I want us to do a home inversion table: the padded kind that holds you by the ankles and tips you head-down to stretch your back. Buyers are adults with stiff backs who use it alone in a living room or spare room, so no motor and no mains. You should be able to tip it and bring it back just by moving your arms, with something solid to pull on if you get stuck. Plan on 10,000 a year.

It has to take a 110 kg user, and nothing may yield at one and a half times that on the bed or hanging. It should balance people from 1.5 to 1.9 m tall, adjustable in steps of 30 mm or less. Users must be able to limit how far it tips, from about 20 degrees head-down to at least 50. The ankle hold needs to open to 90 mm or more across the leg so that stepping in is easy, and one hand should release it with no more than 30 N. At rest it should be no more than 0.9 m wide and 1.7 m high. One person has to move it, so aim for 23 kg at most, and the stand must fold without tools.

We're set up like any fitness equipment maker: machining, sheet and tube work, welding, heat treatment and finishing, with the usual suppliers for castings, forgings, extrusions, plastics, rubber, woodwork, sewing and standard hardware.

The designer's answer:

**What the brief means in lengths and loads**

1. **Loads.** 110 kg is 1,080 N, so the bed and ankle hold are sized for 1,620 N. The worst cases are lying on a level bed, hanging head-down, and standing on the tread while boarding.

2. **Adjustment.** A body balances at about 0.56 of its height. Users of 1.5 to 1.9 m therefore need the tread 840 to 1,064 mm from the pivot. I give it 716 to 1,091 mm in 16 settings of 25 mm.

**Putting the pivot where the body balances**

3. **A cranked beam.** A straight axle behind the spine is simpler, but it would lie about 90 mm behind the pad's face. The body's centre is roughly 100 mm in front of that face, so the user would flop over instead of balancing. I bend a 28.6 x 2.6 mm S355 tube so that its arms bring the axis 83 mm in front of the pad. On a level bed each side carries 810 N: 810 x 0.279 m = 226 Nm, or 179 MPa. Hanging adds torsion and brings it to about 204 MPa.

4. **Pivots.** Each boss turns on two acetal bushes over a 19 mm steel sleeve. Pressure is 810 / (19 x 28) = 1.5 MPa, low enough to run dry. An M10 bolt clamps the sleeve to the rear leg.

**A stand that locks open without struts**

5. **Butted legs.** Folding struts would hold the A-frames open, but they add joints and finger traps. Instead, each front leg is mitred and butts on the rear leg, between two hinge plates. On a slippery floor the joint must resist the spread alone, about 3.5 kN at each hinge bolt at 1.5 times the rated load.

6. **Folding.** The hinge sits 54 mm below the point where the leg centrelines cross. The front leg can then swing 64 degrees and lie parallel to the rear leg, 10 mm clear. Two ring pins lock it open.

7. **Legs.** All four are 38.1 mm square tube with a 1.2 mm wall. Sleeves stop the bolts from crushing them.

**Setting the length**

8. **A pin, not friction.** A clamp alone could slip under a hanging user. An 8 mm sprung pin enters one wall of the boom and passes it by 4.3 mm. At 1,620 N it sees 32 MPa in shear, and the spine's wall sees 1,620 / (8 x 1.2) = 169 MPa in bearing. The pull rises to about 23 N. A separate knob takes up the play.

9. **Boom.** It is 31.75 mm square, and 200 mm stays in its moulded liner at the longest setting. Standing on the tread there gives 1,080 x 0.455 m = 491 Nm at the bumper. Through the engraved scale a 2 mm wall would see about 255 MPa, and 383 MPa at 1.5 times the load, more than S355 bears. The wall is therefore 2.5 mm, which costs 0.4 kg and brings these to about 209 and 314 MPa.

**Limiting the tilt**

10. **Webbing.** A row of stop holes would weaken the legs and stop the bed hard. A 38 mm tether with a cam buckle sets 20, 40 or 60 degrees head-down. Its pull is off the crossbar's axis, so notched seats on the legs keep the bar from turning on its end bolts.

11. **Second stop.** A removable 11 mm rod through the rear legs stops the bed at 44 degrees. It must come out for the 60 degree setting.

**Holding the ankles**

12. **Ratchet.** A screw clamp is slow, and a pinned slide needs two hands. A lever closes foam rollers over teeth 6 degrees apart, which is 10 mm at the roller; the foam takes up the step. The lever is long enough to give the hand about 5.3 times the roller's leverage.

13. **Two sectors, two pawls.** They stand inside the lever's cheeks and guide it. Where the hanging load tends to open the lever, it passes at most 42 mm from the pivot: 1,620 x 0.042 = 68 Nm, or 1,130 N at the teeth, shared by two pawls.

14. **Release.** A button in the lever's top lifts both pawls through a push rod. Its spring gives 16 N at rest and 22 N when pressed.

**How the pieces are made at 10,000 a year**

- **Frame tubes:** sawn, coped and drilled in jigs, MIG welded, powder coated. Stock sections keep the jigs simple.
- **Handlebars, pivot beam, yoke arms:** bent tube, with straights between the bends.
- **Hinge plates, lugs, cheeks, bearers:** blanked from strip, and pierced where they have holes, each in one thickness with rounded corners.
- **Sectors and pawls:** laser-cut 16MnCr5, because a die would tear the fine teeth. Sectors are hardened only at the rim, clear of their welds.
- **Height pin:** cold-headed, with a rolled thread.
- **Plugs, bushes, liners, knobs:** moulded, with draft and even walls.
- **Pads:** 9 mm routed plywood, moulded foam, and leatherette stretched over and stapled.
- **Bought:** bolts, nuts, washers, clips, sew-on tapes, T-nuts, weld nuts, ring pins, spring pins, clevis and its pin, star knob, eye bolt, cam buckle and snap hook.

**Order of assembly**

1. Weld and coat the frames. Fit caps, plugs and hinge sleeves.
2. Bolt the front frame to the rear legs and insert the ring pins.
3. Fit the crossbar with its bumper, then the angle rod and its clip.
4. Fit the bed frame with bushes, sleeves, eye bolt and liners. Bolt on the yoke and screw on the pads.
5. Hang the bed on its pivot bolts.
6. Build the lever with its rod and pawls. Join it to the boom with the tread and rollers.
7. Slide in the boom, then fit the clamp knob and height pin.
8. Bolt on the handlebars and thread the tether.

**Check against the brief**

- **1.5 x 110 kg on the bed or hanging:** to be tested. Of the pieces worked out for these cases, the toe roller rod is stressed most: 810 x 0.089 m = 72 Nm, or 213 MPa against 355. The welds and the pawls' teeth need the load test.
- **Users of 1.5 to 1.9 m, steps of 30 mm or less:** the range and the 25 mm steps are met; the balance itself rests on the 0.56 rule and is to be tested.
- **Tilt limit from 20 to at least 50 degrees:** the angles are met, at 20, 40 and 60, the last with the angle rod taken out. No sum covers the tether's strength: its pull in a swing must be worked out, and its buckle, eye and anchor tested at that load.
- **Tipping by arm movement:** to be tested with users across the height range, with the bed catch fitted.
- **Something solid to pull on:** there is a handlebar on each rear leg, held by two M8 bolts; its strength is to be tested.
- **Ankle opening of 90 mm:** met, 102 mm across the leg.
- **Release by one hand at 30 N or less:** missed by the button alone while the rollers press on the ankles: with 150 N on them I estimate 120 N. It isn't yet shown to be met if the user first pulls the lever to unload the ratchet, which takes about 150 / 5.3 = 28 N. The button then needs 22 N. A lever 150 mm shorter would take 150 / 3.8 = 39.5 N. As the 150 N is a guess, the pull must be measured with users; above 30 x 5.3 = 159 N on the rollers, the lever must be longer.
- **0.9 m wide, 1.7 m high:** met, 808 mm and about 1,513 mm at rest.
- **23 kg:** missed, at an estimated 25.4 kg. The second sector and the stout boom, beam and handlebars are part of that. The feet, strap and catch still to come add an estimated 0.6 kg. That makes it about 26 kg; will the buyer accept that?
- **Folding without tools:** met, with two ring pins.
- **10,000 a year:** the processes suit it.

**Weak spots I accept or must warn about**

- **Tipping while boarding.** From the tenth hole outward, a 110 kg user who stands upright on the tread can lift the rear feet: 1,080 x 0.109 m = 118 Nm, about all that the table's own weight resists. Users must board with their back on the bed. The front feet must reach further forward from the ends of their floor tube, which itself must stay back, clear of the boom; that costs floor space and mass. 100 mm only offsets the last hole's extra reach, so a tipping test there must set the distance.
- **The angle rod** bears a slow landing, about 10 J by estimate, not a free swing. At the 60 degree setting only the spine meeting the bumper, at about 90 degrees, backs up the tether. A second, fixed strap must catch a free swing just past 60 degrees; a swing test with 110 kg must show that it and the crossbar bear that.
- **The empty bed** lifts off its bumper at the seventh hole and shorter settings with the lever open, by estimate, and at some longer ones with it shut, so it is held by hand for boarding. A magnetic catch must hold it instead; its pull, still to be worked out, must give way to the user's arm movement.
- **The shoulder rollers** are fixed and reach only the tallest users.
- **A handlebar** of 22.2 x 2 mm tube would yield from about 630 N on its rear grip, by estimate. Half of 1,620 N is 810 N, so it is made of 25.4 x 2 mm tube: 630 x 1.35 = 851 N. That leaves only 5%, so the load test must take in its plate and bolts too.

**Still to go into the model that follows, or to be answered**

- Before release: front feet, fixed strap, bed catch.
- Also before release: the buyer's answer on mass.

design.py (build123d, millimetres) builds the pieces and their assembly, and ends with product, the parts list, where each made piece names the folder of its shop programs. Its other words: bodies: what moves as one, the first standing still; joins: how the copies of a body hold; joints: a tree, each at 0 in the pose drawn; after: joints that move first; holds_by: the pair that keeps a setting, or hand, or load; lifted: off the floor for this move; stops: copies that meet at the end of a range; followers: pushed along until they touch; springs: their two ends; order: each copy with the way it comes from, and how far; show: about six seconds of the product at work; comes_out: pulls right out; slack: loose by nature, but captive; along: threaded on before the wire is fixed; pushed: stays until it is moved on; bends: pressed aside as the other moves; in_place: wound, tied or threaded where it sits; carries: the load of its use; yearly: how many are made in a year; spec: the ratings, loads, sizes and flows of such a product. Part 1 of 2:

FILE: design.py
"""Folding inversion table: a padded bed with a sliding boom and a ratchet ankle clamp swings between two A-frames."""
from math import asin, atan2, cos, degrees, radians, sin, tan

from build123d import *


def polar(r, angle):
    """A point r from the origin, so many degrees clockwise from straight up."""
    return r * sin(radians(angle)), r * cos(radians(angle))


def both_halves(half):
    """Corners (x, y, radius) on one side of the x axis, and their mirror images."""
    return half + [(x, -y, r) for x, y, r in reversed(half) if y]


def rectangle(length, width, r):
    return both_halves([(length / 2, width / 2, r), (-length / 2, width / 2, r)])


# Stock
SQUARE, SQUARE_WALL, ROUND, WALL, CORNER = 38.1, 1.2, 19.05, 1.5, 3
PLATE, MID_PLATE, THICK_PLATE = 2.66, 3.42, 4.76
M6_HOLE, M8_HOLE, PIN_HOLE, M10_HOLE, ROUND_HOLE = 6.6, 9, 8.4, 10.5, 19.447  # the last is a 49/64 inch drill
SPACER_D, SPACER_WALL, SLEEVE_HOLE = 12.7, 2.1, 13
NIP = 0.15  # a bolt draws a tube's walls in so far before its sleeve takes the load
BIG_SLEEVE_D, BIG_SLEEVE_WALL, BIG_SLEEVE_HOLE = 14.287, 1.9, 14.5
PLAY, WIDE_PLAY = 0.3, 0.4
HINGE_PLAY = 0.18  # the hinge plates spring apart on a thickly coated leg
SNUG, TIGHT, RIBBED, RIB_R = 0.25, 0.3, 0.7, 1  # over the tube's bore: a plug's skirt, a bush, a plug's crush ribs

# Stand. Heights on a leg run along it from the floor tube. A hole is (place, way, diameter); "-Y" is one wall, "Y" both.
SPAN, LEG_Y, LEAN = 1030, 345, 32
LEG_IN, LEG_OUT = LEG_Y - SQUARE / 2, LEG_Y + SQUARE / 2
FLOOR_TUBE, FLOOR_WALL, CAP_D, CAP_DEPTH, CAP_END = 800, 1, 48, 34, 4
COPE, REAR_LEG = 5, 1110
APEX = SPAN / 2 / sin(radians(LEAN))
FRONT_LEG = APEX - SQUARE / 2 / sin(radians(2 * LEAN))
MITRE = 90 - 2 * LEAN
ROD_AT, HINGE_AT, LOCK_AT, HANDLE_AT, PIVOT_AT = 368, 918, 964, 1030, 1083
ROD_D, ROD_PAD_D, ROD_PAD_WALL, ROD_PAD, ROD_HOLE = 11.112, 14, 1.35, 115, 16
ROD_OUT = 2 * LEG_OUT + 10
ROD_FROM, ROD_PATH = -LEG_OUT - 3, [2 * LEG_OUT - 4, (90, 30), 25]
CLIP_Y, CLIP_WIRE, CLIP_HOLE, CLIP_TIP, CLIP_OUT = LEG_IN - 4, 2.5, 2.8, 14, 45
CLIP_PATH = [44, (205, 6.5), 19.8, (-70, 4), (90, 6.8), (-70, 4), 4]
HANDLE_BOLTS = (-27, 27)
HANDLE_PLATE, HANDLE_HOLES = rectangle(80, 34, 6), [(k, 0, M8_HOLE) for k in HANDLE_BOLTS]
HANDLE_D, HANDLE_WALL, HANDLE_R, GRIP_D, GRIP_WALL = 25.4, 2, 45, 32.2, 3.6
HANDLE_ROOT, HANDLE_LOOP = [43, (-90, HANDLE_R)], [55, (-177, 118), 193, (-30, HANDLE_R), 45]
HINGE_PLATE = [(16, -17, 12), (16, 63, 10), (-11, 63, 10), (-74, 32, 5), (-61, 5, 5), (-16, 27, 6), (-16, -17, 12)]
HINGE_HOLES = [(0, 0, PIN_HOLE), (0, LOCK_AT - HINGE_AT, PIN_HOLE)]
REAR_LEG_HOLES = [(0, "Y", SQUARE), (ROD_AT, "Y", ROD_HOLE), (HINGE_AT, "Y", SLEEVE_HOLE), (LOCK_AT, "Y", PIN_HOLE),
                  *[(HANDLE_AT + k, "X", SLEEVE_HOLE) for k in HANDLE_BOLTS], (PIVOT_AT, "Y", BIG_SLEEVE_HOLE)]

# Bed. Places run along it from the pivot toward the head; the spine hangs DROP behind the pivot.
REST, DROP, INVERTED = 50, 140.5, 138.5
REAR = Pos(SPAN / 2, 0, CAP_D / 2) * Rot(0, -LEAN, 0)
FRONT = Pos(-SPAN / 2, 0, CAP_D / 2) * Rot(0, LEAN, 0)
BED = REAR * Pos(0, 0, PIVOT_AT) * Rot(0, LEAN - REST, 0)
SPINE = BED * Pos(0, 0, -DROP)
ALONG = SPINE * Rot(0, 90, 0)
MOUTH, SPINE_END = -285, 765
BOSS_D, BOSS_BORE, BOSS, FLANGE = 31.75, 25.4, 37, 2
SLEEVE, SLEEVE_WALL, BUSH, BIG_WASHER = 43, 4.3, 14, 2.5
BEAM_D, BEAM_WALL, BEAM_R, BEAM_COPE, SPLAY = 28.575, 2.6, 60, 9, 14
BEAM_Y = LEG_IN - BIG_WASHER - SLEEVE / 2
BEAM_DROP, BEAM_TANGENT = DROP + (SQUARE + BEAM_D) / 2, BEAM_R * tan(radians(45 - SPLAY / 2))
BEAM_ARM = BEAM_DROP / cos(radians(SPLAY)) - BEAM_TANGENT - BEAM_COPE
BEAM_PATH = [BEAM_ARM, (90 - SPLAY, BEAM_R), 2 * (BEAM_Y - BEAM_DROP * tan(radians(SPLAY)) - BEAM_TANGENT), (90 - SPLAY, BEAM_R), BEAM_ARM]
BEAM_START = Pos(0, -BEAM_Y) * Rot(0, 0, SPLAY) * Pos(BEAM_COPE, 0)
BEAM_LUG = both_halves([(SQUARE / 2 - 0.1, 14.4, 14.3), (38, 14.4, 2), (38, 24, 4), (8, 42, 6), (-8, 42, 6)])
BEARER, BEARER_HOLES = rectangle(25, 184, 6), [(0, y, M6_HOLE) for y in (-80, 80)]
BACK_BEARERS, HEAD_BEARERS = (-100, 340), (665, 750)
BACKREST = both_halves([(-162, 142, 35), (110, 205, 600), (360, 143, 250), (528, 168, 25)])
HEADREST = both_halves([(632, 138, 30), (777, 150, 100), (827, 0, 220)])
PAD_EDGE, PIPING_D = 8, 3
BOARD, FOAM, SKIN, TUCK, T_NUT_D = 9, 25, 1, 16, 7.5
PAD = SPINE * Pos(0, 0, SQUARE / 2 + MID_PLATE)
BELT_AT, BELT_WIDTH, BELT_T, BELT_Y = 175, 135, 1.5, 188
BELT_TAIL, TAPE_WIDTH, TAPE_T, HOOK_TAPE = 160, 100, 1, 150  # on the empty pad the belt's spare length lies behind it
BELT_R, BELT_LAYER, TAPE_OFF = (BOARD + FOAM + 2 * SKIN + BELT_T) / 2 + 0.2, BELT_T + 2 * TAPE_T, (BELT_T + TAPE_T) / 2
BELT_PATH = [2 * BELT_Y, (180, BELT_R), 2 * BELT_Y, (180, BELT_R + BELT_LAYER / 2), 2 * BELT_Y, (180, BELT_R + BELT_LAYER), BELT_TAIL]
YOKE_AT, YOKE_Y, YOKE_BAR, YOKE_BAR_D, YOKE_WALL, YOKE_R = 576, 141, 150, 22.225, 1.4, 38
SADDLE, SADDLE_DEPTH, SADDLE_R, SADDLE_CORNER, SADDLE_BOLTS = 64, 35, 3.2, 5, (-17, 17)
ROLLER_D, ROLLER, ROLLER_EDGE = 76, 125, 14
YOKE_PATH = [55, (90, YOKE_R), ROLLER]

# Boom and height lock, for users of 1.3 to 1.95 m. With the pin pulled the boom slides out as far as the floor; with the bed level it comes off.
# The user boards with his back on the bed: at the long settings the tread lies too far ahead of the feet to be stood on upright.
BOOM, BOOM_WALL, BOOM_END, BOOM_TOP = 31.75, 2.5, -900, 90
HOLE_PITCH, FIRST_HOLE, SETTINGS, PIN_AT, CLAMP_AT = 25, -450, 16, -250, -205
SLIDE_IN = PIN_AT - FIRST_HOLE
SLIDE_OUT = SLIDE_IN - (SETTINGS - 1) * HOLE_PITCH
TICKS, TICK_WIDTH, TICK_DEPTH = [FIRST_HOLE + MOUTH - PIN_AT - 5 + k * HOLE_PITCH for k in range(SETTINGS)], 1.587, 0.3
LINER, LINER_LENGTH, LINER_GAP, LINER_COLLAR, LINER_COLLAR_WIDE = SQUARE - 2 * SQUARE_WALL - 0.1, 220, 11, 3, 40
PEG_AT, PEG_D, PEG = -75, 8, 1.1
STOP_PIN_D, STOP_PIN_LENGTH = 6, 45
STOP_AT = BOOM_TOP + SLIDE_IN + STOP_PIN_D / 2
HEEL_AT, ROLLER_ROD = -733, 330
BOOM_HOLES = [(HEEL_AT, "Y", ROUND_HOLE), (HEEL_AT, "-X", M6_HOLE), *[(FIRST_HOLE + k * HOLE_PITCH, "-Y", M8_HOLE) for k in range(SETTINGS)]]
SPINE_HOLES = [(PIN_AT, "-Y", PIN_HOLE), (CLAMP_AT, "+X", M8_HOLE), (PEG_AT, "X", PEG_D), (STOP_AT, "Y", STOP_PIN_D),
               *[(YOKE_AT + k, "Y", SLEEVE_HOLE) for k in SADDLE_BOLTS]]
PLUNGER = ALONG * Pos(0, -SQUARE / 2, PIN_AT) * Rot(90, 0, 0)
PIN_D, PIN_NOSE, COLLAR_D, COLLAR, STEM_D, STEM_END, PULL = 8, 10, 11.6, 3, 6, 50, 8
BARREL_THREAD, BARREL_FROM, WELD_NUT, BARREL_FLOOR, BARREL_TO, BARREL_BORE = 16, 2, 13, 32, 36, 12
BARREL_D, KNOB_D, KNOB, KNOB_TAP = 18.5, 32, 22, 5
BARREL_HOLES = [(24, "+X", 4)]  # for a pin spanner
PIN_SPRING = dict(wire=1, outer=11, active_coils=9, free_length=42, fitted_length=BARREL_FLOOR - COLLAR)

# The crossbar lies square to the boom, where the boom rests on its bumper.
CROSSBAR, CROSSBAR_WALL, BUMPER, BUMPER_WALL, SQUEEZE = 22.225, 2.2, 64, 3, 1
BAR_NUT, BAR_NUT_LENGTH = 17.462, 12
SEAT_NOTCH = CROSSBAR / 2 + WIDE_PLAY
BAR_SEAT = both_halves([(SEAT_NOTCH, SEAT_NOTCH, 2), (-11, SEAT_NOTCH, 2), (-11, 19, 2), (17, 19, 4)])
ANCHOR_Y, ANCHOR_D, ANCHOR_PATH = -66, 7.938, [10, (180, 12), 10]
BUMPER_SIDE = CROSSBAR + 2 * BUMPER_WALL
BAR_AT = (-(BOOM + CROSSBAR) / 2 - BUMPER_WALL + SQUEEZE - (SPINE.inverse() * FRONT).position.Z) / cos(radians(LEAN + REST))
BAR = FRONT * Pos(0, 0, BAR_AT) * Rot(0, -LEAN - REST, 0)
FRONT_LEG_HOLES = [(0, "Y", SQUARE), (BAR_AT, "Y", SLEEVE_HOLE)]

# Ankle clamp, about the lever's pivot: x toward the boom, y of each outline up the lever.
FOOT_AT, FOOT_ANGLE, FOOT_TUBE, FOOT_HIGH, FOOT_WALL, LEVER_OUT, LEVER_UP = -855, 66.5, 142, 25.4, 2, 95, 34
LEVER = SPINE * Pos(FOOT_AT, 0, 0) * Rot(0, FOOT_ANGLE, 0) * Pos(-LEVER_OUT, 0, LEVER_UP)
FOOT_FROM = BOOM / 2 / sin(radians(FOOT_ANGLE))
TREAD_X, TREAD_DROP, TREAD_BOLTS, TREAD, TREAD_WIDE, TREAD_HIGH, TREAD_BOW = -11, 20, (-17, 17), 345, 50.8, 15.875, 42
FOOT_HOLES = [(LEVER_OUT - TREAD_X + k, "Y", SLEEVE_HOLE) for k in TREAD_BOLTS]
TREAD_LUG = [(-30, 12, 5), (-30, -10, 5), (-22, -TREAD_DROP, 2), (22, -TREAD_DROP, 2), (30, -10, 5), (30, 12, 5)]
TREAD_HOLES = [(k, 0, M8_HOLE) for k in TREAD_BOLTS]
GUSSET, GUSSET_HOLES = [(30, -24, 3), (30, -46, 3), (87, -80, 3), (113, -24, 3)], [(44, -35, 6), (70, -51, 6)]
LEVER_D, LEVER_FROM, LEVER_TO, LEVER_GRIP = 22.225, 97, 550, 62
# Two sectors stand close inside the lever's cheeks and guide it; each has a pawl of its own. The rollers open to 102 across the leg.
TOOTH, TEETH, TOOTH_ROOT, TOOTH_TIP, TOOTH_LEAN, TOOTH_LAND = 6, 14, 58, 62, 0.9, 1.1
SHUT, PAWL_ANGLE = 3 * TOOTH, -38
OPEN = SHUT - (TEETH - 1) * TOOTH
RATCHET_Y = (LEVER_D - THICK_PLATE) / 2 - WIDE_PLAY
RING_D, RING_WALL, RING = 17.462, 2.2, 2 * RATCHET_Y - THICK_PLATE - 0.2
CHEEK_LEAN, CHEEK_NOSE = 22, 12
PAWL_PIVOT, LINK_AT, PRESS, LINK_D, TOE_ROD = (-22, 72), 84, 5, 5, (50, 84)
STOP_R, STOP_ANGLE = 44, -57


def off_cheek(up):
    """A point on the cheek's straight front edge."""
    return tuple(Vector(-CHEEK_NOSE, up).rotate(Axis.Z, CHEEK_LEAN))[:2]


CHEEK = [(*off_cheek(65), 15), (*off_cheek(-22), 11), (74, 88, 16), (15, 134, 12), (-37, 124, 15)]
NOTCH_ANGLE = STOP_ANGLE - OPEN + degrees(asin(STOP_PIN_D / 2 / STOP_R))
NOTCH = [(*off_cheek(STOP_R + 9), 3), *[(*polar(STOP_R + k, NOTCH_ANGLE), 3) for k in (7, -7)], (*off_cheek(STOP_R - 11), 3)]
STOP_CHEEK = [CHEEK[0], *NOTCH, *CHEEK[1:]]  # the far cheek's notch ends on the stop pin
CHEEK_HOLES = [(0, 0, PIN_HOLE), (*PAWL_PIVOT, PIN_HOLE), (*TOE_ROD, ROUND_HOLE)]
CHEEK_SLOTS = [((0, LINK_AT - PRESS + WIDE_PLAY), (0, LINK_AT + 0.6), LINK_D + 2 * WIDE_PLAY)]  # long enough for the spring to seat the pawls
STOP_PIN = polar(STOP_R, STOP_ANGLE)
SECTOR_BASE = FOOT_HIGH / 2 - LEVER_UP
FLANKS = [PAWL_ANGLE + SHUT - k * TOOTH for k in range(TEETH)]
SECTOR = [(-34, SECTOR_BASE, 2), (34, SECTOR_BASE, 2), (34, 8, 10), (*polar(TOOTH_TIP, FLANKS[0] + TOOTH), 2),
          *[(*polar(r, a - back), 0.5) for a in FLANKS
            for r, back in ((TOOTH_ROOT, 0), (TOOTH_TIP, TOOTH_LEAN), (TOOTH_TIP, TOOTH_LEAN + TOOTH_LAND))],
          (*polar(TOOTH_ROOT, FLANKS[-1] - TOOTH), 3), (-38, -14, 5)]
SECTOR_HOLES = [(0, 0, SLEEVE_HOLE), (*STOP_PIN, STOP_PIN_D), (*polar(36, -85), 8)]
PAWL = [(*polar(TOOTH_ROOT + 0.25, PAWL_ANGLE + 0.25), 0.6), (-35.3, 56.5, 4), (-14, 63, 8), (10, 76, 6), (8, 93, 6), (-30, 86, 10), (-44, 53.5, 3)]
PAWL_HOLES = [(*PAWL_PIVOT, SLEEVE_HOLE)]
PAWL_SLOTS = [((-1.8, LINK_AT - 1), (0.4, LINK_AT + 0.2), LINK_D + 0.6)]
HEAD_D, HEAD, SPIGOT, BUTTON_D, BUTTON, BUTTON_TOP, PLASTIC = 28, 17, 16, 22, 17, 26, 2.2
CLEVIS_TOP, ROD_IN_BUTTON, ROD_THREAD, BUTTON_TAP = 20, 10, 14, 4.2
PUSH_ROD_FROM, ROD_WIRE = LINK_AT + 12, 4.5  # wire of the M5 threads' pitch diameter
PUSH_ROD = LEVER_TO + BUTTON_TOP - BUTTON + ROD_IN_BUTTON - PUSH_ROD_FROM
BUTTON_SPRING = dict(wire=1.2, outer=13, active_coils=10, free_length=50, fitted_length=SPIGOT + BUTTON_TOP - 2 * PLASTIC)

# Tether, the working limit of the tilt. It hangs from an eye on the spine's arm and lies over the crossbar, unhooked.
# Hooked to the anchor and drawn through its cam buckle to 365, 445 or 530 from eye to anchor, it stops the bed 20, 40 or 60 degrees head-down.
STRAP_WIDTH, STRAP_T, WIRE, RING_HANG, EYE_R, EYE_OUT = 38, 1.5, 4, 35, 12.5, 18
ARM_AT, ARM_TO, EYE_Y = -135, -60, -45
ARM_HOLES = [(-EYE_Y, "Y", M8_HOLE)]
STRAP_LOOP = (WIRE + STRAP_T) / 2 - 0.1
LOOP, STRAP_TAIL = [57, (-20, 8), 9.1, (200, STRAP_LOOP)], [(-50, 6), 12, (50, 6), 30]
STRAP_PATH = [*LOOP, 72, (79, 35), 324, (-79, 30), 365, *STRAP_TAIL]  # its twist is left out
BUCKLE, BUCKLE_WALL, CAM_R, BITE = 30, 2.5, 4.5, 0.2
ARM = SPINE * Pos(ARM_AT, 0, -(SQUARE + CROSSBAR) / 2)
EYE = ARM * Pos(0, EYE_Y, -CROSSBAR / 2) * Rot(180, 0, 0)
EYE_CENTRE = (EYE * Pos(0, 0, EYE_OUT)).position
TETHER = Pos(EYE_CENTRE) * Rot(0, 0, 131) * Rot(0, 90, 0) * Pos(EYE_R + RING_HANG, 0, 0)


# Features that several pieces share

def outline(corners, grow=0):
    with BuildSketch() as sketch:
        Polygon(*[c[:2] for c in corners], align=None)
        for x, y, r in corners:
            fillet(sketch.vertices().sort_by_distance((x, y, 0))[0], r)
        if grow:
            offset(amount=grow)
    face = sketch.face()
    return face if face.normal_at().Z > 0 else -face


def plate(corners, holes=(), slots=(), thickness=PLATE):
    with BuildPart() as piece:
        with BuildSketch():
            add(outline(corners))
            for x, y, d in holes:
                with Locations((x, y)):
                    Circle(d / 2, mode=Mode.SUBTRACT)
            for a, b, width in slots:
                SlotCenterPoint((Vector(a) + Vector(b)) / 2, b, width, mode=Mode.SUBTRACT)
        extrude(amount=thickness)
    return piece.part


def cross_holes(holes):
    for place, way, d in holes:
        out = Vector(way[-1] == "X", way[-1] == "Y", 0) * (-1 if way[0] == "-" else 1)
        with Locations(Plane((0, 0, place), z_dir=out)):
            Cylinder(d / 2, 2 * SQUARE, align=(Align.CENTER, Align.CENTER, Align.CENTER if len(way) == 1 else Align.MIN), mode=Mode.SUBTRACT)


def box_tube(w, h, wall, start, end, holes=(), mitres=(0, 0), corner=CORNER):
    with BuildPart() as piece:
        with BuildSketch(Plane.XY.offset(start - w)):
            RectangleRounded(w, h, corner)
            RectangleRounded(w - 2 * wall, h - 2 * wall, corner - wall, mode=Mode.SUBTRACT)
        extrude(amount=end - start + 2 * w)
        for z, mitre, keep in zip((start, end), mitres, (Keep.TOP, Keep.BOTTOM)):
            split(bisect_by=Plane((0, 0, z), z_dir=(-tan(radians(mitre)), 0, 1)), keep=keep)
        cross_holes(holes)
    return piece.part


def round_tube(d, wall, length, holes=()):
    with BuildPart() as piece:
        Cylinder(d / 2, length)
        Hole(d / 2 - wall)
        cross_holes(holes)
    return piece.part


def centre_line(path):
    """From the origin along x: a number is a straight, a pair is a bend (degrees to the left, radius)."""
    at, way = Vector(), Vector(1, 0)
    with BuildLine() as line:
        for step in path:
            edge = JernArc(at, way, step[1], step[0]) if isinstance(step, tuple) else Line(at, at + way * step)
            at, way = edge @ 1, edge % 1
    return line.wire()


def path_end(path):
    line = centre_line(path)
    return Location(line @ 1, (0, 0, degrees(atan2((line % 1).Y, (line % 1).X))))


def bent(line, d, wall=0):
    with BuildPart() as piece:
        with BuildSketch(Plane(line @ 0, z_dir=line % 0)):
            Circle(d / 2)
            if wall:
                Circle(d / 2 - wall, mode=Mode.SUBTRACT)
        sweep(path=line)
    return piece.part


def band(path, width, thickness):
    with BuildPart() as piece:
        with BuildSketch(Plane.YZ):
            Rectangle(thickness, width)
        sweep(path=centre_line(path))
    return piece.part


def revolved(*corners):
    """Corners (r, z) or (r, z, radius), turned about z."""
    with BuildPart() as piece:
        with BuildSketch(Plane.XZ) as section:
            Polygon(*[c[:2] for c in corners], align=None)
            for r, z, radius in (c for c in corners if len(c) == 3):
                fillet(section.vertices().sort_by_distance((r, z, 0))[0], radius)
        revolve(axis=Axis.Z)
    return piece.part


def crush_ribs(length):
    Cone(RIB_R - RIBBED / 2, RIB_R, length, align=(Align.CENTER, Align.CENTER, Align.MAX))


def plug_block(w, h, corner, bottom, top, taper, edge, bow):
    """A drafted block with a rounded top edge; its top is flat, or bowed to a radius."""
    with BuildPart() as block:
        with BuildSketch(Plane.XY.offset(bottom)):
            RectangleRounded(w, h, corner)
        extrude(amount=top - bottom + bool(bow), taper=taper)
        if bow:
            with Locations((0, 0, top - bow)):
                Cylinder(bow, 2 * h, rotation=(90, 0, 0), mode=Mode.INTERSECT)
        fillet(block.faces().sort_by(Axis.Z)[-1].edges(), edge)
    return block.part


def box_plug(w, h, wall, head=4, depth=14, edge=2, bow=0):
    """A hollow plug for a tube w x h: its head stands on z = 0, its ribbed skirt presses in below."""
    skirt = (w - 2 * wall + SNUG, h - 2 * wall + SNUG)
    ribs = [side + RIBBED - SNUG - 2 * RIB_R for side in skirt]
    with BuildPart() as piece:
        add(plug_block(w, h, CORNER, 0, head, 1, edge, bow))
        with BuildSketch():
            RectangleRounded(*skirt, CORNER - wall + 0.3)
        seat = extrude(amount=-3)
        extrude(seat.faces().sort_by(Axis.Z)[0], amount=depth - 3, taper=0.6)
        with Locations(*GridLocations(ribs[0], ribs[1] / 2, 2, 2), *GridLocations(ribs[0] / 2, ribs[1], 2, 2)):
            crush_ribs(depth - 2)
        add(plug_block(skirt[0] - 3.6, skirt[1] - 3.6, 1, -depth, head - PLASTIC, 0.6, 0.5, max(bow - PLASTIC, 0)), mode=Mode.SUBTRACT)
    return piece.part


def round_plug(d, wall, head):
    r = (d + SNUG) / 2 - wall
    with BuildPart() as piece:
        add(revolved((0, 1.5), (r - 2.2, 1.5, 0.6), (r - 2, -12), (r - 0.2, -12), (r, -2.5), (r, 0), (head / 2, 0), (head / 2 - 0.1, 3.5, 2.5), (0, 3.5)))
        with PolarLocations((d + RIBBED) / 2 - wall - RIB_R, 6):
            crush_ribs(10)
    return piece.part

def cushion(corners, grow, bottom, top, edge):
    with BuildPart() as piece:
        extrude(outline(corners, grow).moved(Pos(0, 0, bottom)), amount=top - bottom)
        fillet(piece.edges().group_by(Axis.Z)[-1], edge)
    return piece.part


def nut_places(bearers):
    return [(x, y) for x in bearers for _, y, _ in BEARER_HOLES]


def board(corners, bearers):
    with BuildPart() as piece:
        extrude(outline(corners, -SKIN), amount=BOARD)
        with Locations(*nut_places(bearers)):
            Hole(T_NUT_D / 2)
    return piece.part


def cover(corners):
    """Leatherette, stretched over the foam and tucked under the board."""
    with BuildPart() as piece:
        add(cushion(corners, 0, -SKIN, BOARD + FOAM + SKIN, PAD_EDGE))
        add(cushion(corners, -SKIN, 0, BOARD + FOAM, PAD_EDGE - SKIN), mode=Mode.SUBTRACT)
        extrude(outline(corners, -TUCK), amount=-SKIN, mode=Mode.SUBTRACT)
    return piece.part


PIPING_IN = PAD_EDGE - (PAD_EDGE + PIPING_D / 2) * cos(radians(45))

def piping_line(corners):
    """Round the pad's top edge, with the ends meeting in the middle of its longest straight."""
    edges = list(outline(corners, -PIPING_IN).outer_wire().order_edges())
    k = max(range(len(edges)), key=lambda i: edges[i].length * (edges[i].geom_type == GeomType.LINE))
    a, b = edges[k] @ 0, edges[k] @ 1
    return Wire([Edge.make_line(a + (b - a) * 0.501, b), *edges[k + 1:], *edges[:k], Edge.make_line(a, a + (b - a) * 0.499)])


# Stand

def make_rear_leg():
    return box_tube(SQUARE, SQUARE, SQUARE_WALL, COPE, REAR_LEG, REAR_LEG_HOLES)


def make_front_leg():
    return box_tube(SQUARE, SQUARE, SQUARE_WALL, COPE, FRONT_LEG, FRONT_LEG_HOLES, (0, -MITRE))


def make_floor_tube():
    return round_tube(SQUARE, FLOOR_WALL, FLOOR_TUBE)


def make_foot_cap():
    bore = SQUARE / 2 - 0.5
    return revolved((0, 0), (bore, 0), (bore, -CAP_DEPTH), (CAP_D / 2, -CAP_DEPTH, 2), (CAP_D / 2, CAP_END, 4), (0, CAP_END))


def make_leg_plug():
    return box_plug(SQUARE, SQUARE, SQUARE_WALL)


def make_leg_sleeve():  # keeps a bolt from crushing a leg or the spine
    return round_tube(SPACER_D, SPACER_WALL, SQUARE - NIP)


def make_hinge_sleeve():  # clamped between the hinge plates; the rear leg turns on it
    return round_tube(SPACER_D, SPACER_WALL, SQUARE + 2 * HINGE_PLAY)


def make_pivot_liner():  # carries the pivot bolt in the leg
    return round_tube(BIG_SLEEVE_D, BIG_SLEEVE_WALL, SQUARE)


def make_hinge_plate():
    return plate(HINGE_PLATE, HINGE_HOLES)


def make_crossbar():
    return box_tube(CROSSBAR, CROSSBAR, CROSSBAR_WALL, -LEG_IN, LEG_IN)


def make_anchor():
    return bent(centre_line(ANCHOR_PATH), ANCHOR_D)


def make_bar_nut():
    with BuildPart() as piece:
        with BuildSketch():
            RectangleRounded(BAR_NUT, BAR_NUT, 1)
        extrude(amount=-BAR_NUT_LENGTH)
        Hole(4)
    return piece.part


def make_bar_seat():  # keeps the tether from turning the crossbar on its bolts
    return plate(BAR_SEAT, thickness=MID_PLATE)


def make_bumper():
    return box_tube(BUMPER_SIDE, BUMPER_SIDE, BUMPER_WALL + 0.2, -BUMPER / 2, BUMPER / 2, corner=CORNER + BUMPER_WALL)


def make_angle_rod():
    with BuildPart() as piece:
        add(bent(centre_line(ROD_PATH), ROD_D))
        with Locations((CLIP_Y - ROD_FROM, 0)):
            Hole(CLIP_HOLE / 2)
    return piece.part


def make_rod_pad():  # bonded on, and passes the leg's holes with room to spare
    return round_tube(ROD_PAD_D, ROD_PAD_WALL, ROD_PAD)


def make_handlebar():
    return bent(centre_line(HANDLE_ROOT + HANDLE_LOOP), HANDLE_D, HANDLE_WALL)


def make_handle_plate():
    return plate(HANDLE_PLATE, HANDLE_HOLES, thickness=THICK_PLATE)


def make_handle_grip():
    return bent(centre_line(HANDLE_LOOP), GRIP_D, GRIP_WALL)


def make_handle_plug():
    return round_plug(HANDLE_D, HANDLE_WALL, GRIP_D - 2)


def make_round_plug():
    return round_plug(ROUND, WALL, 24)


# Bed

def make_spine():
    return box_tube(SQUARE, SQUARE, SQUARE_WALL, MOUTH, SPINE_END, SPINE_HOLES)


def make_pivot_beam():
    with BuildPart() as piece:
        add(bent(BEAM_START * centre_line(BEAM_PATH), BEAM_D, BEAM_WALL))
        Cylinder(BOSS_D / 2, 2 * LEG_Y, rotation=(90, 0, 0), mode=Mode.SUBTRACT)
    return piece.part


def make_beam_lug():
    return plate(BEAM_LUG, thickness=MID_PLATE)


def make_pivot_boss():
    return round_tube(BOSS_D, (BOSS_D - BOSS_BORE) / 2, BOSS)


def make_pivot_bush():
    bore, seat = (ROUND + TIGHT) / 2 + 0.1, (BOSS_BORE + TIGHT) / 2
    return revolved((bore, FLANGE), (bore + 0.15, -BUSH), (seat - 0.6, -BUSH), (seat - 0.12, 1.5 - BUSH), (seat, 0), (15, 0), (15, FLANGE))


def make_pivot_sleeve():
    return round_tube(ROUND, SLEEVE_WALL, SLEEVE)


def make_bearer():
    return plate(BEARER, BEARER_HOLES, thickness=MID_PLATE)


def make_back_board():
    return board(BACKREST, BACK_BEARERS)


def make_head_board():
    return board(HEADREST, HEAD_BEARERS)


def make_back_foam():
    return cushion(BACKREST, -SKIN, BOARD, BOARD + FOAM, PAD_EDGE - SKIN)


def make_head_foam():
    return cushion(HEADREST, -SKIN, BOARD, BOARD + FOAM, PAD_EDGE - SKIN)


def make_back_cover():
    return cover(BACKREST)


def make_head_cover():
    return cover(HEADREST)


def make_back_piping():
    return bent(piping_line(BACKREST), PIPING_D)


def make_head_piping():
    return bent(piping_line(HEADREST), PIPING_D)


def make_waist_belt():
    return band(BELT_PATH, BELT_WIDTH, BELT_T)


def make_tether():
    return band(STRAP_PATH, STRAP_WIDTH, STRAP_T)


def make_tether_arm():
    return box_tube(CROSSBAR, CROSSBAR, CROSSBAR_WALL, -SQUARE / 2, -ARM_TO, ARM_HOLES)


def make_yoke_saddle():
    inside = SQUARE + 2 * PLAY
    with BuildPart() as piece:
        with BuildSketch(Plane.YZ):
            with Locations((0, -SADDLE_DEPTH)):
                RectangleRounded(inside + 2 * PLATE, 2 * (SADDLE_DEPTH + PLATE), SADDLE_R + PLATE)
                RectangleRounded(inside, 2 * SADDLE_DEPTH, SADDLE_R, mode=Mode.SUBTRACT)
        extrude(amount=SADDLE / 2, both=True)
        split(bisect_by=Plane.XY.offset(-SADDLE_DEPTH))
        fillet(piece.edges().filter_by(Axis.Y).group_by(Axis.Z)[0], SADDLE_CORNER)
        with Locations(*[Pos(k, 0, -SQUARE / 2) * Rot(90, 0, 0) for k in SADDLE_BOLTS]):
            Hole(M8_HOLE / 2)
    return piece.part


def make_yoke_bar():
    return round_tube(YOKE_BAR_D, YOKE_WALL, YOKE_BAR)


def make_yoke_arm():
    return bent(centre_line(YOKE_PATH), ROUND, WALL)


def make_roller():
    bore = ROUND / 2 - 0.3
    return revolved((bore, 0), (bore, -ROLLER), (ROLLER_D / 2, -ROLLER, ROLLER_EDGE), (ROLLER_D / 2, 0, ROLLER_EDGE))


# Height lock

def liner_block(width, start, end, corner):
    """A drafted block along y, from the liner's open side up to half its width."""
    with BuildPart() as block:
        with BuildSketch(Plane.XY.offset(LINER_GAP / 2)):
            with Locations((0, (start + end) / 2)):
                Rectangle(width, end - start)
        extrude(amount=(width - LINER_GAP) / 2, taper=0.6)
        fillet(block.edges().filter_by(Axis.Y).group_by(Axis.Z)[-1], corner)
    return block.part


def liner_channel():
    return liner_block(BOOM + 2 * PLAY, -LINER_LENGTH, 2 * LINER_LENGTH, 2)


def make_liner():
    """One half of the boom's guide. Its collar lies on the spine's mouth, and the boom keeps its peg in the spine's wall."""
    with BuildPart() as piece:
        add(liner_block(LINER, -1, LINER_LENGTH, 2))
        add(liner_block(LINER_COLLAR_WIDE, -LINER_COLLAR, 0, 4))
        with Locations((0, PEG_AT - MOUTH, LINER / 2)):
            Cylinder((PEG_D + SNUG) / 2, 2 * PEG)
        with Locations((0, CLAMP_AT - MOUTH)):
            Hole(M8_HOLE / 2)
        add(liner_channel(), mode=Mode.SUBTRACT)
    return piece.part


def make_pin_barrel():
    thread, body, bore, stem = BARREL_THREAD / 2, BARREL_D / 2, BARREL_BORE / 2, STEM_D / 2 + 0.2
    with BuildPart() as piece:
        add(revolved((bore, BARREL_FROM), (thread - 1, BARREL_FROM), (thread, BARREL_FROM + 1), (thread, WELD_NUT - 2.5), (thread - 1, WELD_NUT - 2.5),
                     (thread - 1, WELD_NUT), (body, WELD_NUT), (body, BARREL_TO), (stem, BARREL_TO), (stem, BARREL_FLOOR), (bore, BARREL_FLOOR)))
        cross_holes(BARREL_HOLES)
    return piece.part


def make_height_pin():
    r, shoulder = PIN_D / 2, BARREL_FLOOR - PULL
    return revolved((0, -PIN_NOSE), (r - 1, -PIN_NOSE), (r, 1 - PIN_NOSE), (r, 0), (COLLAR_D / 2, 0), (COLLAR_D / 2, COLLAR), (r, COLLAR),
                    (r, shoulder), (STEM_D / 2, shoulder), (STEM_D / 2, STEM_END), (0, STEM_END))


def thimble(d, height, edge, thread, hole, taper):
    """A moulded cap, open below, with a boss in its middle; the hole is cored, then tapped."""
    r, roof, boss = d / 2, height - PLASTIC, thread / 2 + 2
    return revolved((0, roof), (hole / 2 - taper, roof), (hole / 2, 0), (boss, 0), (boss + 0.2, roof, 0.6), (r - PLASTIC - 0.25, roof, edge - PLASTIC),
                    (r - PLASTIC, 0), (r, 0), (r - 0.25, height, edge), (0, height))


def make_pull_knob(hole=STEM_D, taper=0):
    return thimble(KNOB_D, KNOB, 9, STEM_D, hole, taper)


def spring(wire, outer, fitted_length, **_):
    return revolved((outer / 2 - wire, 0), (outer / 2, 0), (outer / 2, fitted_length), (outer / 2 - wire, fitted_length))


def make_pin_spring():
    return spring(**PIN_SPRING)


# Boom and ankle clamp

def make_boom():
    with BuildPart() as piece:
        add(box_tube(BOOM, BOOM, BOOM_WALL, BOOM_END, BOOM_TOP, BOOM_HOLES))
        with Locations(*[(-BOOM / 2, 0, z) for z in TICKS]):
            Box(2 * TICK_DEPTH, BOOM, TICK_WIDTH, mode=Mode.SUBTRACT)
    return piece.part


def make_boom_plug():
    return box_plug(BOOM, BOOM, BOOM_WALL)


def make_foot_tube():
    return box_tube(FOOT_HIGH, BOOM, FOOT_WALL, FOOT_FROM, FOOT_TUBE, FOOT_HOLES, (FOOT_ANGLE - 90, 0))


def make_foot_plug():
    return box_plug(FOOT_HIGH, BOOM, FOOT_WALL, head=3, depth=12, edge=1)


def make_foot_sleeve():  # keeps a tread bolt from crushing the foot tube
    return round_tube(SPACER_D, SPACER_WALL, BOOM - NIP)


def make_gusset():
    return plate(GUSSET, GUSSET_HOLES)


def make_sector():
    return plate(SECTOR, SECTOR_HOLES, thickness=THICK_PLATE)


def make_tread():
    return box_tube(TREAD_WIDE, TREAD_HIGH, SQUARE_WALL, -TREAD / 2, TREAD / 2)


def make_tread_lug():
    return plate(TREAD_LUG, TREAD_HOLES)


def make_tread_plug():
    return box_plug(TREAD_WIDE, TREAD_HIGH, SQUARE_WALL, head=13, edge=2, bow=TREAD_BOW)


def make_roller_rod():
    return round_tube(ROUND, WALL, ROLLER_ROD)


def make_lever_tube():
    return round_tube(LEVER_D, WALL, LEVER_TO - LEVER_FROM)


def make_cheek():
    return plate(CHEEK, CHEEK_HOLES, CHEEK_SLOTS)


def make_stop_cheek():
    return plate(STOP_CHEEK, CHEEK_HOLES, CHEEK_SLOTS)


def make_pawl():
    return plate(PAWL, PAWL_HOLES, PAWL_SLOTS, THICK_PLATE)


def make_spacer():  # clamped from cheek to cheek; the sectors and the pawls turn on it
    return round_tube(SPACER_D, SPACER_WALL, LEVER_D)


def make_pawl_ring():  # keeps each pawl over its sector
    return round_tube(RING_D, RING_WALL, RING)


def make_push_rod():
    with BuildPart() as piece:
        add(bent(centre_line([PUSH_ROD]), ROD_WIRE))
        with Locations((ROD_THREAD / 2, 0), (PUSH_ROD - ROD_THREAD / 2, 0)):
            Cylinder(LINK_D / 2, ROD_THREAD, rotation=(0, 90, 0))
    return piece.part


def make_lever_grip():
    with BuildPart() as piece:
        add(round_tube(HEAD_D - 1, (HEAD_D - 1 - LEVER_D) / 2 + 0.3, LEVER_GRIP))
        with Locations(*[(0, 0, 8 * k) for k in range(-3, 4)]):
            Torus(HEAD_D / 2 + 0.7, 2, mode=Mode.SUBTRACT)
    return piece.part


def make_lever_head():
    seat, bore, hole, floor = LEVER_D / 2 - WALL - 0.1, BUTTON_D / 2 + PLAY, LINK_D / 2 + PLAY, PLASTIC - SPIGOT
    return revolved((hole, -SPIGOT), (seat - 0.25, -SPIGOT), (seat, -2.5), (seat, 0), (HEAD_D / 2, 0), (HEAD_D / 2 - 0.2, HEAD, 1), (bore + 0.2, HEAD),
                    (bore, PLASTIC), (seat - PLASTIC, PLASTIC), (seat - PLASTIC - 0.2, floor, 0.5), (hole, floor))


def make_button(hole=LINK_D, taper=0):
    return thimble(BUTTON_D, BUTTON, 3, LINK_D, hole, taper)


def make_button_spring():
    return spring(**BUTTON_SPRING)


# Bought parts

def make_screw(d, length):
    """ISO 7380 button head."""
    with BuildPart() as piece:
        with BuildSketch(Plane.XZ):
            with BuildLine():
                Polyline((0.35 * d, 0.55 * d), (0, 0.55 * d), (0, -length), (d / 2, -length), (d / 2, 0), (0.875 * d, 0), (0.875 * d, 0.08 * d))
                RadiusArc((0.35 * d, 0.55 * d), (0.875 * d, 0.08 * d), d)
            make_face()
        revolve(axis=Axis.Z)
        with BuildSketch(Plane.XY.offset(0.55 * d)):
            RegularPolygon({6: 4, 8: 5, 10: 6}[d] / 2, 6, major_radius=False)
        extrude(amount=-0.33 * d, mode=Mode.SUBTRACT)
    return piece.part


def make_nut(d, flats, height, collar=0):
    with BuildPart() as piece:
        with BuildSketch():
            RegularPolygon(flats / 2, 6, major_radius=False)
        extrude(amount=height)
        with BuildSketch():
            Circle(0.45 * flats)
        extrude(amount=height + collar)
        Hole(d / 2)
    return piece.part


def make_weld_nut(d, flats, height):
    """DIN 928: square, with no collar; a jig pin centres it over its hole."""
    with BuildPart() as piece:
        Box(flats, flats, height, align=(Align.CENTER, Align.CENTER, Align.MIN))
        Hole(d / 2)
    return piece.part


def make_washer(bore, d, thickness):
    return revolved((bore / 2, 0), (d / 2, 0), (d / 2, thickness), (bore / 2, thickness))


def make_t_nut():
    return revolved((3, -7), (T_NUT_D / 2, -7), (T_NUT_D / 2, 0), (9.5, 0), (9.5, 1.3), (3, 1.3))


def make_ring_pin():  # its sprung ball is left out
    with BuildPart() as piece:
        add(revolved((0, -52), (3, -52), (4, -51), (4, 0), (6, 0), (6, 8, 1), (0, 8)))
        with Locations((11, 0, 4.5)):
            Torus(11, 1.1)
    return piece.part

def make_star_knob():
    with BuildPart() as piece:
        add(revolved((0, -20), (4, -20), (4, 0), (7, 0), (7, 10), (16, 12), (16, 21, 3), (0, 21)))
        with PolarLocations(19, 7):
            Cylinder(5, 50, mode=Mode.SUBTRACT)
    return piece.part


def make_clevis():
    with BuildPart() as piece:
        with Locations((0, 0, -6)):
            Box(10, 10, 6 + CLEVIS_TOP, align=(Align.CENTER, Align.CENTER, Align.MIN))
        Box(10, 5, 20, mode=Mode.SUBTRACT)
        Hole(LINK_D / 2)
        Cylinder(LINK_D / 2 + 0.02, 10, rotation=(90, 0, 0), mode=Mode.SUBTRACT)
    return piece.part


def make_link_pin():
    return revolved((0, -32), (2.5, -32), (2.5, -29.8), (2, -29.8), (2, -29), (2.5, -29), (2.5, 0), (4, 0), (4, 2, 0.5), (0, 2))

def make_e_clip():
    with BuildPart() as piece:
        add(make_washer(4, 9, 0.7))
        with Locations((4, 0)):
            Box(8, 3.3, 2, mode=Mode.SUBTRACT)
    return piece.part


def make_spring_pin():
    return round_tube(STOP_PIN_D, 1.2, STOP_PIN_LENGTH)


def make_r_clip():
    return bent(centre_line(CLIP_PATH), CLIP_WIRE)


def make_eye_bolt():
    with BuildPart() as piece:
        add(revolved((0, -35), (4, -35), (4, 0), (9, 0), (9, 3), (4, 6), (0, 6)))
        with Locations((0, 0, EYE_OUT)):
            Torus(EYE_R, 3, rotation=(90, 0, 0))
    return piece.part


def make_strap_ring():
    return bent(outline(both_halves([(0, 27, 4), (48, 0, 7)])).outer_wire(), WIRE)


def make_snap_hook():  # its sprung gate is drawn shut
    return bent(outline(both_halves([(0, 32, 3), (19, 6, 9), (56, 14, 10)])).outer_wire(), WIRE)


def make_cam_buckle():  # its sprung cam is drawn shut on the webbing
    inside, cam_y = STRAP_WIDTH + 1, STRAP_T / 2 + CAM_R - BITE
    with BuildPart() as piece:
        with BuildSketch(Plane.XY.offset(inside / 2), Plane.XY.offset(-inside / 2 - BUCKLE_WALL)):
            add(outline([(-12, -4, 3), (BUCKLE + 4, -4, 3.5), (BUCKLE + 4, 4, 3.5), (6, 11, 6), (-12, 11, 4)]))
            with Locations((BUCKLE, 0)):
                Circle(WIRE / 2, mode=Mode.SUBTRACT)
        extrude(amount=BUCKLE_WALL)
        with BuildSketch():
            with Locations((-1, -(STRAP_T + BUCKLE_WALL) / 2)):
                RectangleRounded(12, BUCKLE_WALL, 1)
            with Locations((0, cam_y)):
                Circle(CAM_R)
            SlotCenterPoint((-9, cam_y + 4), (0, cam_y + 2.5), BUCKLE_WALL)
        extrude(amount=inside / 2, both=True)
    return piece.part


def make_hook_tape():
    return band([HOOK_TAPE], TAPE_WIDTH, TAPE_T)


def make_loop_tape():
    return band([2 * BELT_Y, (180, BELT_R + BELT_LAYER - TAPE_OFF), BELT_TAIL], TAPE_WIDTH, TAPE_T)


def outward(y):
    """At y, with z pointing away from the middle of the table."""
    return Pos(0, y, 0) * Rot(-90 if y > 0 else 90, 0, 0)


def upright(y=0, thickness=PLATE):
    """A plate standing on edge, its middle at y."""
    return Pos(0, y + thickness / 2, 0) * Rot(90, 0, 0)


SIDES, ACROSS = (-1, 1), Rot(90, 0, 0)

if __name__ == "__main__":
    lap, saddle_y = SQUARE / 2 + HINGE_PLAY + PLATE, SQUARE / 2 + PLAY + PLATE
    hinges = [REAR * Pos(0, s * LEG_Y, HINGE_AT) for s in SIDES]
    mounts = [REAR * Pos(-SQUARE / 2, s * LEG_Y, HANDLE_AT) * Rot(0, -90, 0) for s in SIDES]
    handles = [m * Pos(0, 0, THICK_PLATE) * Location(Plane((0, 0, 0), (0, 0, 1), (0, -1, 0))) for m in mounts]
    handle_ends = [h * path_end(HANDLE_ROOT + HANDLE_LOOP) * Rot(0, 90, 0) for h in handles]
    saddle = SPINE * Pos(YOKE_AT, 0, SQUARE / 2)
    yoke = saddle * Pos(0, 0, PLATE + YOKE_BAR_D / 2)
    arms = [yoke * Location(Plane((0, s * (YOKE_Y - YOKE_R - YOKE_PATH[0]), 0), (0, s, 0), (s, 0, 0))) for s in SIDES]
    heel, toe = SPINE * Pos(HEEL_AT, 0, 0), LEVER * Pos(TOE_ROD[0], 0, TOE_ROD[1])
    rod_ends = [*[rod * outward(s * ROLLER_ROD / 2) for rod in (heel, toe) for s in SIDES], *[a * path_end(YOKE_PATH) * Rot(0, 90, 0) for a in arms]]
    pad_bolts = [PAD * Pos(x, y, 0) for x, y in nut_places(BACK_BEARERS + HEAD_BEARERS)]
    piping = PAD * Pos(0, 0, BOARD + FOAM + SKIN - PIPING_IN)
    belt = PAD * Location(Plane((BELT_AT, BELT_Y, 2 * BELT_R - SKIN - BELT_T / 2), (0, -1, 0), (1, 0, 0)))
    strap = TETHER * Pos(0, -STRAP_LOOP, 0) * path_end(LOOP).inverse()
    buckle = strap * path_end(STRAP_PATH[:-len(STRAP_TAIL)]) * Pos(-7, 0, 0)
    foot = LEVER * Pos(LEVER_OUT, 0, -LEVER_UP) * Rot(0, -90, 0)
    lugs = LEVER * Pos(TREAD_X, 0, -LEVER_UP)
    tread = lugs * Pos(0, 0, -TREAD_DROP - TREAD_HIGH / 2)
    lug_y, cheek_y = BOOM / 2 + PLAY + PLATE, LEVER_D / 2 + PLATE
    axles = [LEVER, LEVER * Pos(PAWL_PIVOT[0], 0, PAWL_PIVOT[1])]
    ratchets = [LEVER * upright(s * RATCHET_Y, THICK_PLATE) for s in SIDES]
    link, top = LEVER * Pos(0, 0, LINK_AT), LEVER * Pos(0, 0, LEVER_TO)
    clamp = ALONG * Pos(SQUARE / 2, 0, CLAMP_AT) * Rot(0, 90, 0)
    m8_bolt, m8_nut = make_screw(8, 55), make_nut(8, 13, 6.8, 2.4)
    m8_washer, roller = make_washer(8.4, 16, 1.6), make_roller()

    assembly = Compound(children=[
        *[REAR * Pos(0, s * LEG_Y, 0) * make_rear_leg() for s in SIDES],  # Rear leg
        *[FRONT * Pos(0, s * LEG_Y, 0) * make_front_leg() for s in SIDES],  # Front leg
        *[frame * ACROSS * make_floor_tube() for frame in (REAR, FRONT)],  # Floor tube
        *[frame * outward(s * FLOOR_TUBE / 2) * make_foot_cap() for frame in (REAR, FRONT) for s in SIDES],  # Foot cap
        *[REAR * Pos(0, s * LEG_Y, REAR_LEG) * make_leg_plug() for s in SIDES],  # Leg plug
        *[h * upright(s * (lap - PLATE / 2)) * make_hinge_plate() for h in hinges for s in SIDES],  # Hinge plate
        *[h * ACROSS * make_hinge_sleeve() for h in hinges],  # Hinge sleeve
        *[h * outward(s * lap) * m8_bolt for h, s in zip(hinges, SIDES)],  # M8x55 bolt
        *[h * outward(-s * lap) * m8_nut for h, s in zip(hinges, SIDES)],  # M8 nut
        *[h * Pos(0, 0, LOCK_AT - HINGE_AT) * outward(s * lap) * Rot(0, 0, 58 * s) * make_ring_pin() for h, s in zip(hinges, SIDES)],  # Ring pin
        BAR * ACROSS * make_crossbar(),  # Crossbar-1
        *[BAR * outward(s * LEG_IN) * make_bar_nut() for s in SIDES],  # Bar nut
        *[BAR * Rot(0, 90, 0) * upright(s * (LEG_IN - MID_PLATE / 2), MID_PLATE) * make_bar_seat() for s in SIDES],  # Bar seat
        *[BAR * outward(s * (LEG_OUT + 1.6)) * m8_bolt for s in SIDES],  # M8x55 bolt
        *[BAR * Pos(0, s * LEG_Y, 0) * ACROSS * make_leg_sleeve() for s in SIDES],  # Leg sleeve
        *[m * Pos(k, 0, -SQUARE / 2) * make_leg_sleeve() for m in mounts for k in HANDLE_BOLTS],  # Leg sleeve
        *[SPINE * Pos(YOKE_AT + k, 0, 0) * ACROSS * make_leg_sleeve() for k in SADDLE_BOLTS],  # Leg sleeve
        *[BED * Pos(0, s * LEG_Y, 0) * ACROSS * make_pivot_liner() for s in SIDES],  # Pivot liner
        BAR * Pos(0, ANCHOR_Y, -CROSSBAR / 2) * Rot(0, 90, 0) * make_anchor(),  # Anchor-1
        BAR * ACROSS * make_bumper(),  # Bumper-1
        REAR * Location(Plane((0, ROD_FROM, ROD_AT), (0, 1, 0), (-1, 0, 0))) * make_angle_rod(),  # Angle rod-1
        REAR * Pos(0, 0, ROD_AT) * ACROSS * make_rod_pad(),  # Rod pad-1
        REAR * Pos(-CLIP_TIP, CLIP_Y, ROD_AT) * ACROSS * make_r_clip(),  # R-clip-1
        *[m * make_handle_plate() for m in mounts],  # Handle plate
        *[h * make_handlebar() for h in handles],  # Handlebar
        *[h * path_end(HANDLE_ROOT) * make_handle_grip() for h in handles],  # Handle grip
        *[m * Pos(k, 0, THICK_PLATE) * m8_bolt for m in mounts for k in HANDLE_BOLTS],  # M8x55 bolt
        *[m * Pos(k, 0, -SQUARE) * Rot(180, 0, 0) * m8_washer for m in mounts for k in HANDLE_BOLTS],  # M8 washer
        *[BAR * outward(s * LEG_OUT) * m8_washer for s in SIDES],  # M8 washer
        *[m * Pos(k, 0, -SQUARE - 1.6) * Rot(180, 0, 0) * m8_nut for m in mounts for k in HANDLE_BOLTS],  # M8 nut
        *[BED * Pos(0, s * BEAM_Y, 0) * ACROSS * make_pivot_sleeve() for s in SIDES],  # Pivot sleeve
        *[BED * outward(s * y) * make_washer(M10_HOLE, 30, BIG_WASHER) for s in SIDES for y in (BEAM_Y - SLEEVE / 2 - BIG_WASHER, LEG_IN - BIG_WASHER)],  # Pivot washer
        *[BED * outward(s * (BEAM_Y - SLEEVE / 2 - BIG_WASHER)) * Rot(180, 0, 0) * make_screw(10, 100) for s in SIDES],  # Pivot bolt
        *[BED * outward(s * LEG_OUT) * make_nut(10, 16, 8.4, 3) for s in SIDES],  # M10 nut
        ALONG * make_spine(),  # Spine-1
        ALONG * Pos(0, 0, SPINE_END) * make_leg_plug(),  # Leg plug-3
        ALONG * Pos(-DROP, 0, 0) * make_pivot_beam(),  # Pivot beam-1
        *[ALONG * upright(s * (SQUARE + MID_PLATE) / 2, MID_PLATE) * make_beam_lug() for s in SIDES],  # Beam lug
        *[BED * Pos(0, s * BEAM_Y, 0) * ACROSS * make_pivot_boss() for s in SIDES],  # Pivot boss
        *[BED * Pos(0, s * BEAM_Y, 0) * outward(k * BOSS / 2) * make_pivot_bush() for s in SIDES for k in SIDES],  # Pivot bush
        *[PAD * Pos(x, 0, -MID_PLATE) * make_bearer() for x in BACK_BEARERS + HEAD_BEARERS],  # Bearer
        PAD * make_back_board(),  # Back board-1
        PAD * make_back_foam(),  # Back foam-1
        PAD * make_back_cover(),  # Back cover-1
        piping * make_back_piping(),  # Back piping-1
        PAD * make_head_board(),  # Head board-1
        PAD * make_head_foam(),  # Head foam-1
        PAD * make_head_cover(),  # Head cover-1
        piping * make_head_piping(),  # Head piping-1
        *[p * Pos(0, 0, BOARD) * make_t_nut() for p in pad_bolts],  # T-nut
        *[p * Pos(0, 0, -MID_PLATE) * Rot(180, 0, 0) * make_screw(6, 14) for p in pad_bolts],  # Pad screw
        ARM * ACROSS * make_tether_arm(),  # Tether arm-1
        EYE * make_eye_bolt(),  # Eye bolt-1
        belt * make_waist_belt(),  # Waist belt-1
        belt * Pos(0, -TAPE_OFF, 0) * make_hook_tape(),  # Hook tape-1
        belt * path_end(BELT_PATH[:4]) * Pos(0, TAPE_OFF, 0) * make_loop_tape(),  # Loop tape-1
        strap * make_tether(),  # Tether-1
        TETHER * Rot(0, 0, 180) * ACROSS * make_strap_ring(),  # Strap ring-1
        buckle * make_cam_buckle(),  # Cam buckle-1
        buckle * Pos(BUCKLE, 0, 0) * ACROSS * make_snap_hook(),  # Snap hook-1
        saddle * make_yoke_saddle(),  # Yoke saddle-1
        yoke * ACROSS * make_yoke_bar(),  # Yoke bar-1
        *[a * make_yoke_arm() for a in arms],  # Yoke arm
        *[SPINE * Pos(YOKE_AT + k, 0, 0) * outward(-saddle_y) * m8_bolt for k in SADDLE_BOLTS],  # M8x55 bolt
        *[SPINE * Pos(YOKE_AT + k, 0, 0) * outward(saddle_y) * m8_nut for k in SADDLE_BOLTS],  # M8 nut
        *[end * roller for end in rod_ends],  # Roller
        *[end * make_round_plug() for end in rod_ends],  # Round plug
        *[end * make_handle_plug() for end in handle_ends],  # Handle plug
        *[SPINE * Pos(MOUTH, 0, 0) * Rot(turn, 0, -90) * make_liner() for turn in (0, 180)],  # Liner
        SPINE * Pos(STOP_AT, 0, 0) * ACROSS * make_spring_pin(),  # Stop pin-2
        PLUNGER * make_weld_nut(BARREL_THREAD, 24, WELD_NUT),  # Barrel nut-1
        PLUNGER * make_pin_barrel(),  # Pin barrel-1
        PLUNGER * make_height_pin(),  # Height pin-1
        PLUNGER * Pos(0, 0, COLLAR) * make_pin_spring(),  # Pin spring-1
        PLUNGER * Pos(0, 0, BARREL_TO + 1) * make_pull_knob(),  # Pull knob-1
        clamp * make_weld_nut(8, 14, 6.5),  # Clamp nut-1
        clamp * Pos(0, 0, 20 - (SQUARE - BOOM) / 2) * make_star_knob(),  # Clamp knob-1
        ALONG * make_boom(),  # Boom-1
        ALONG * Pos(0, 0, BOOM_END) * Rot(180, 0, 0) * make_boom_plug(),  # Boom plug-1
        foot * make_foot_tube(),  # Foot tube-1
        foot * Pos(0, 0, FOOT_TUBE) * make_foot_plug(),  # Foot plug-1
        *[lugs * Pos(k, 0, 0) * ACROSS * make_foot_sleeve() for k in TREAD_BOLTS],  # Foot sleeve
        *[LEVER * upright(s * (BOOM + PLATE) / 2) * make_gusset() for s in SIDES],  # Gusset
        *[side * make_sector() for side in ratchets],  # Sector
        LEVER * Pos(STOP_PIN[0], (STOP_PIN_LENGTH - THICK_PLATE) / 2 - RATCHET_Y, STOP_PIN[1]) * ACROSS * make_spring_pin(),  # Stop pin-1
        tread * ACROSS * make_tread(),  # Tread-1
        *[lugs * upright(s * (lug_y - PLATE / 2)) * make_tread_lug() for s in SIDES],  # Tread lug
        *[tread * outward(s * TREAD / 2) * make_tread_plug() for s in SIDES],  # Tread plug
        *[lugs * Pos(k, 0, 0) * outward(-lug_y) * make_screw(8, 50) for k in TREAD_BOLTS],  # M8x50 bolt
        *[lugs * Pos(k, 0, 0) * outward(lug_y) * m8_nut for k in TREAD_BOLTS],  # M8 nut
        heel * ACROSS * make_roller_rod(),  # Heel rod-1
        LEVER * Pos(0, 0, (LEVER_FROM + LEVER_TO) / 2) * make_lever_tube(),  # Lever tube-1
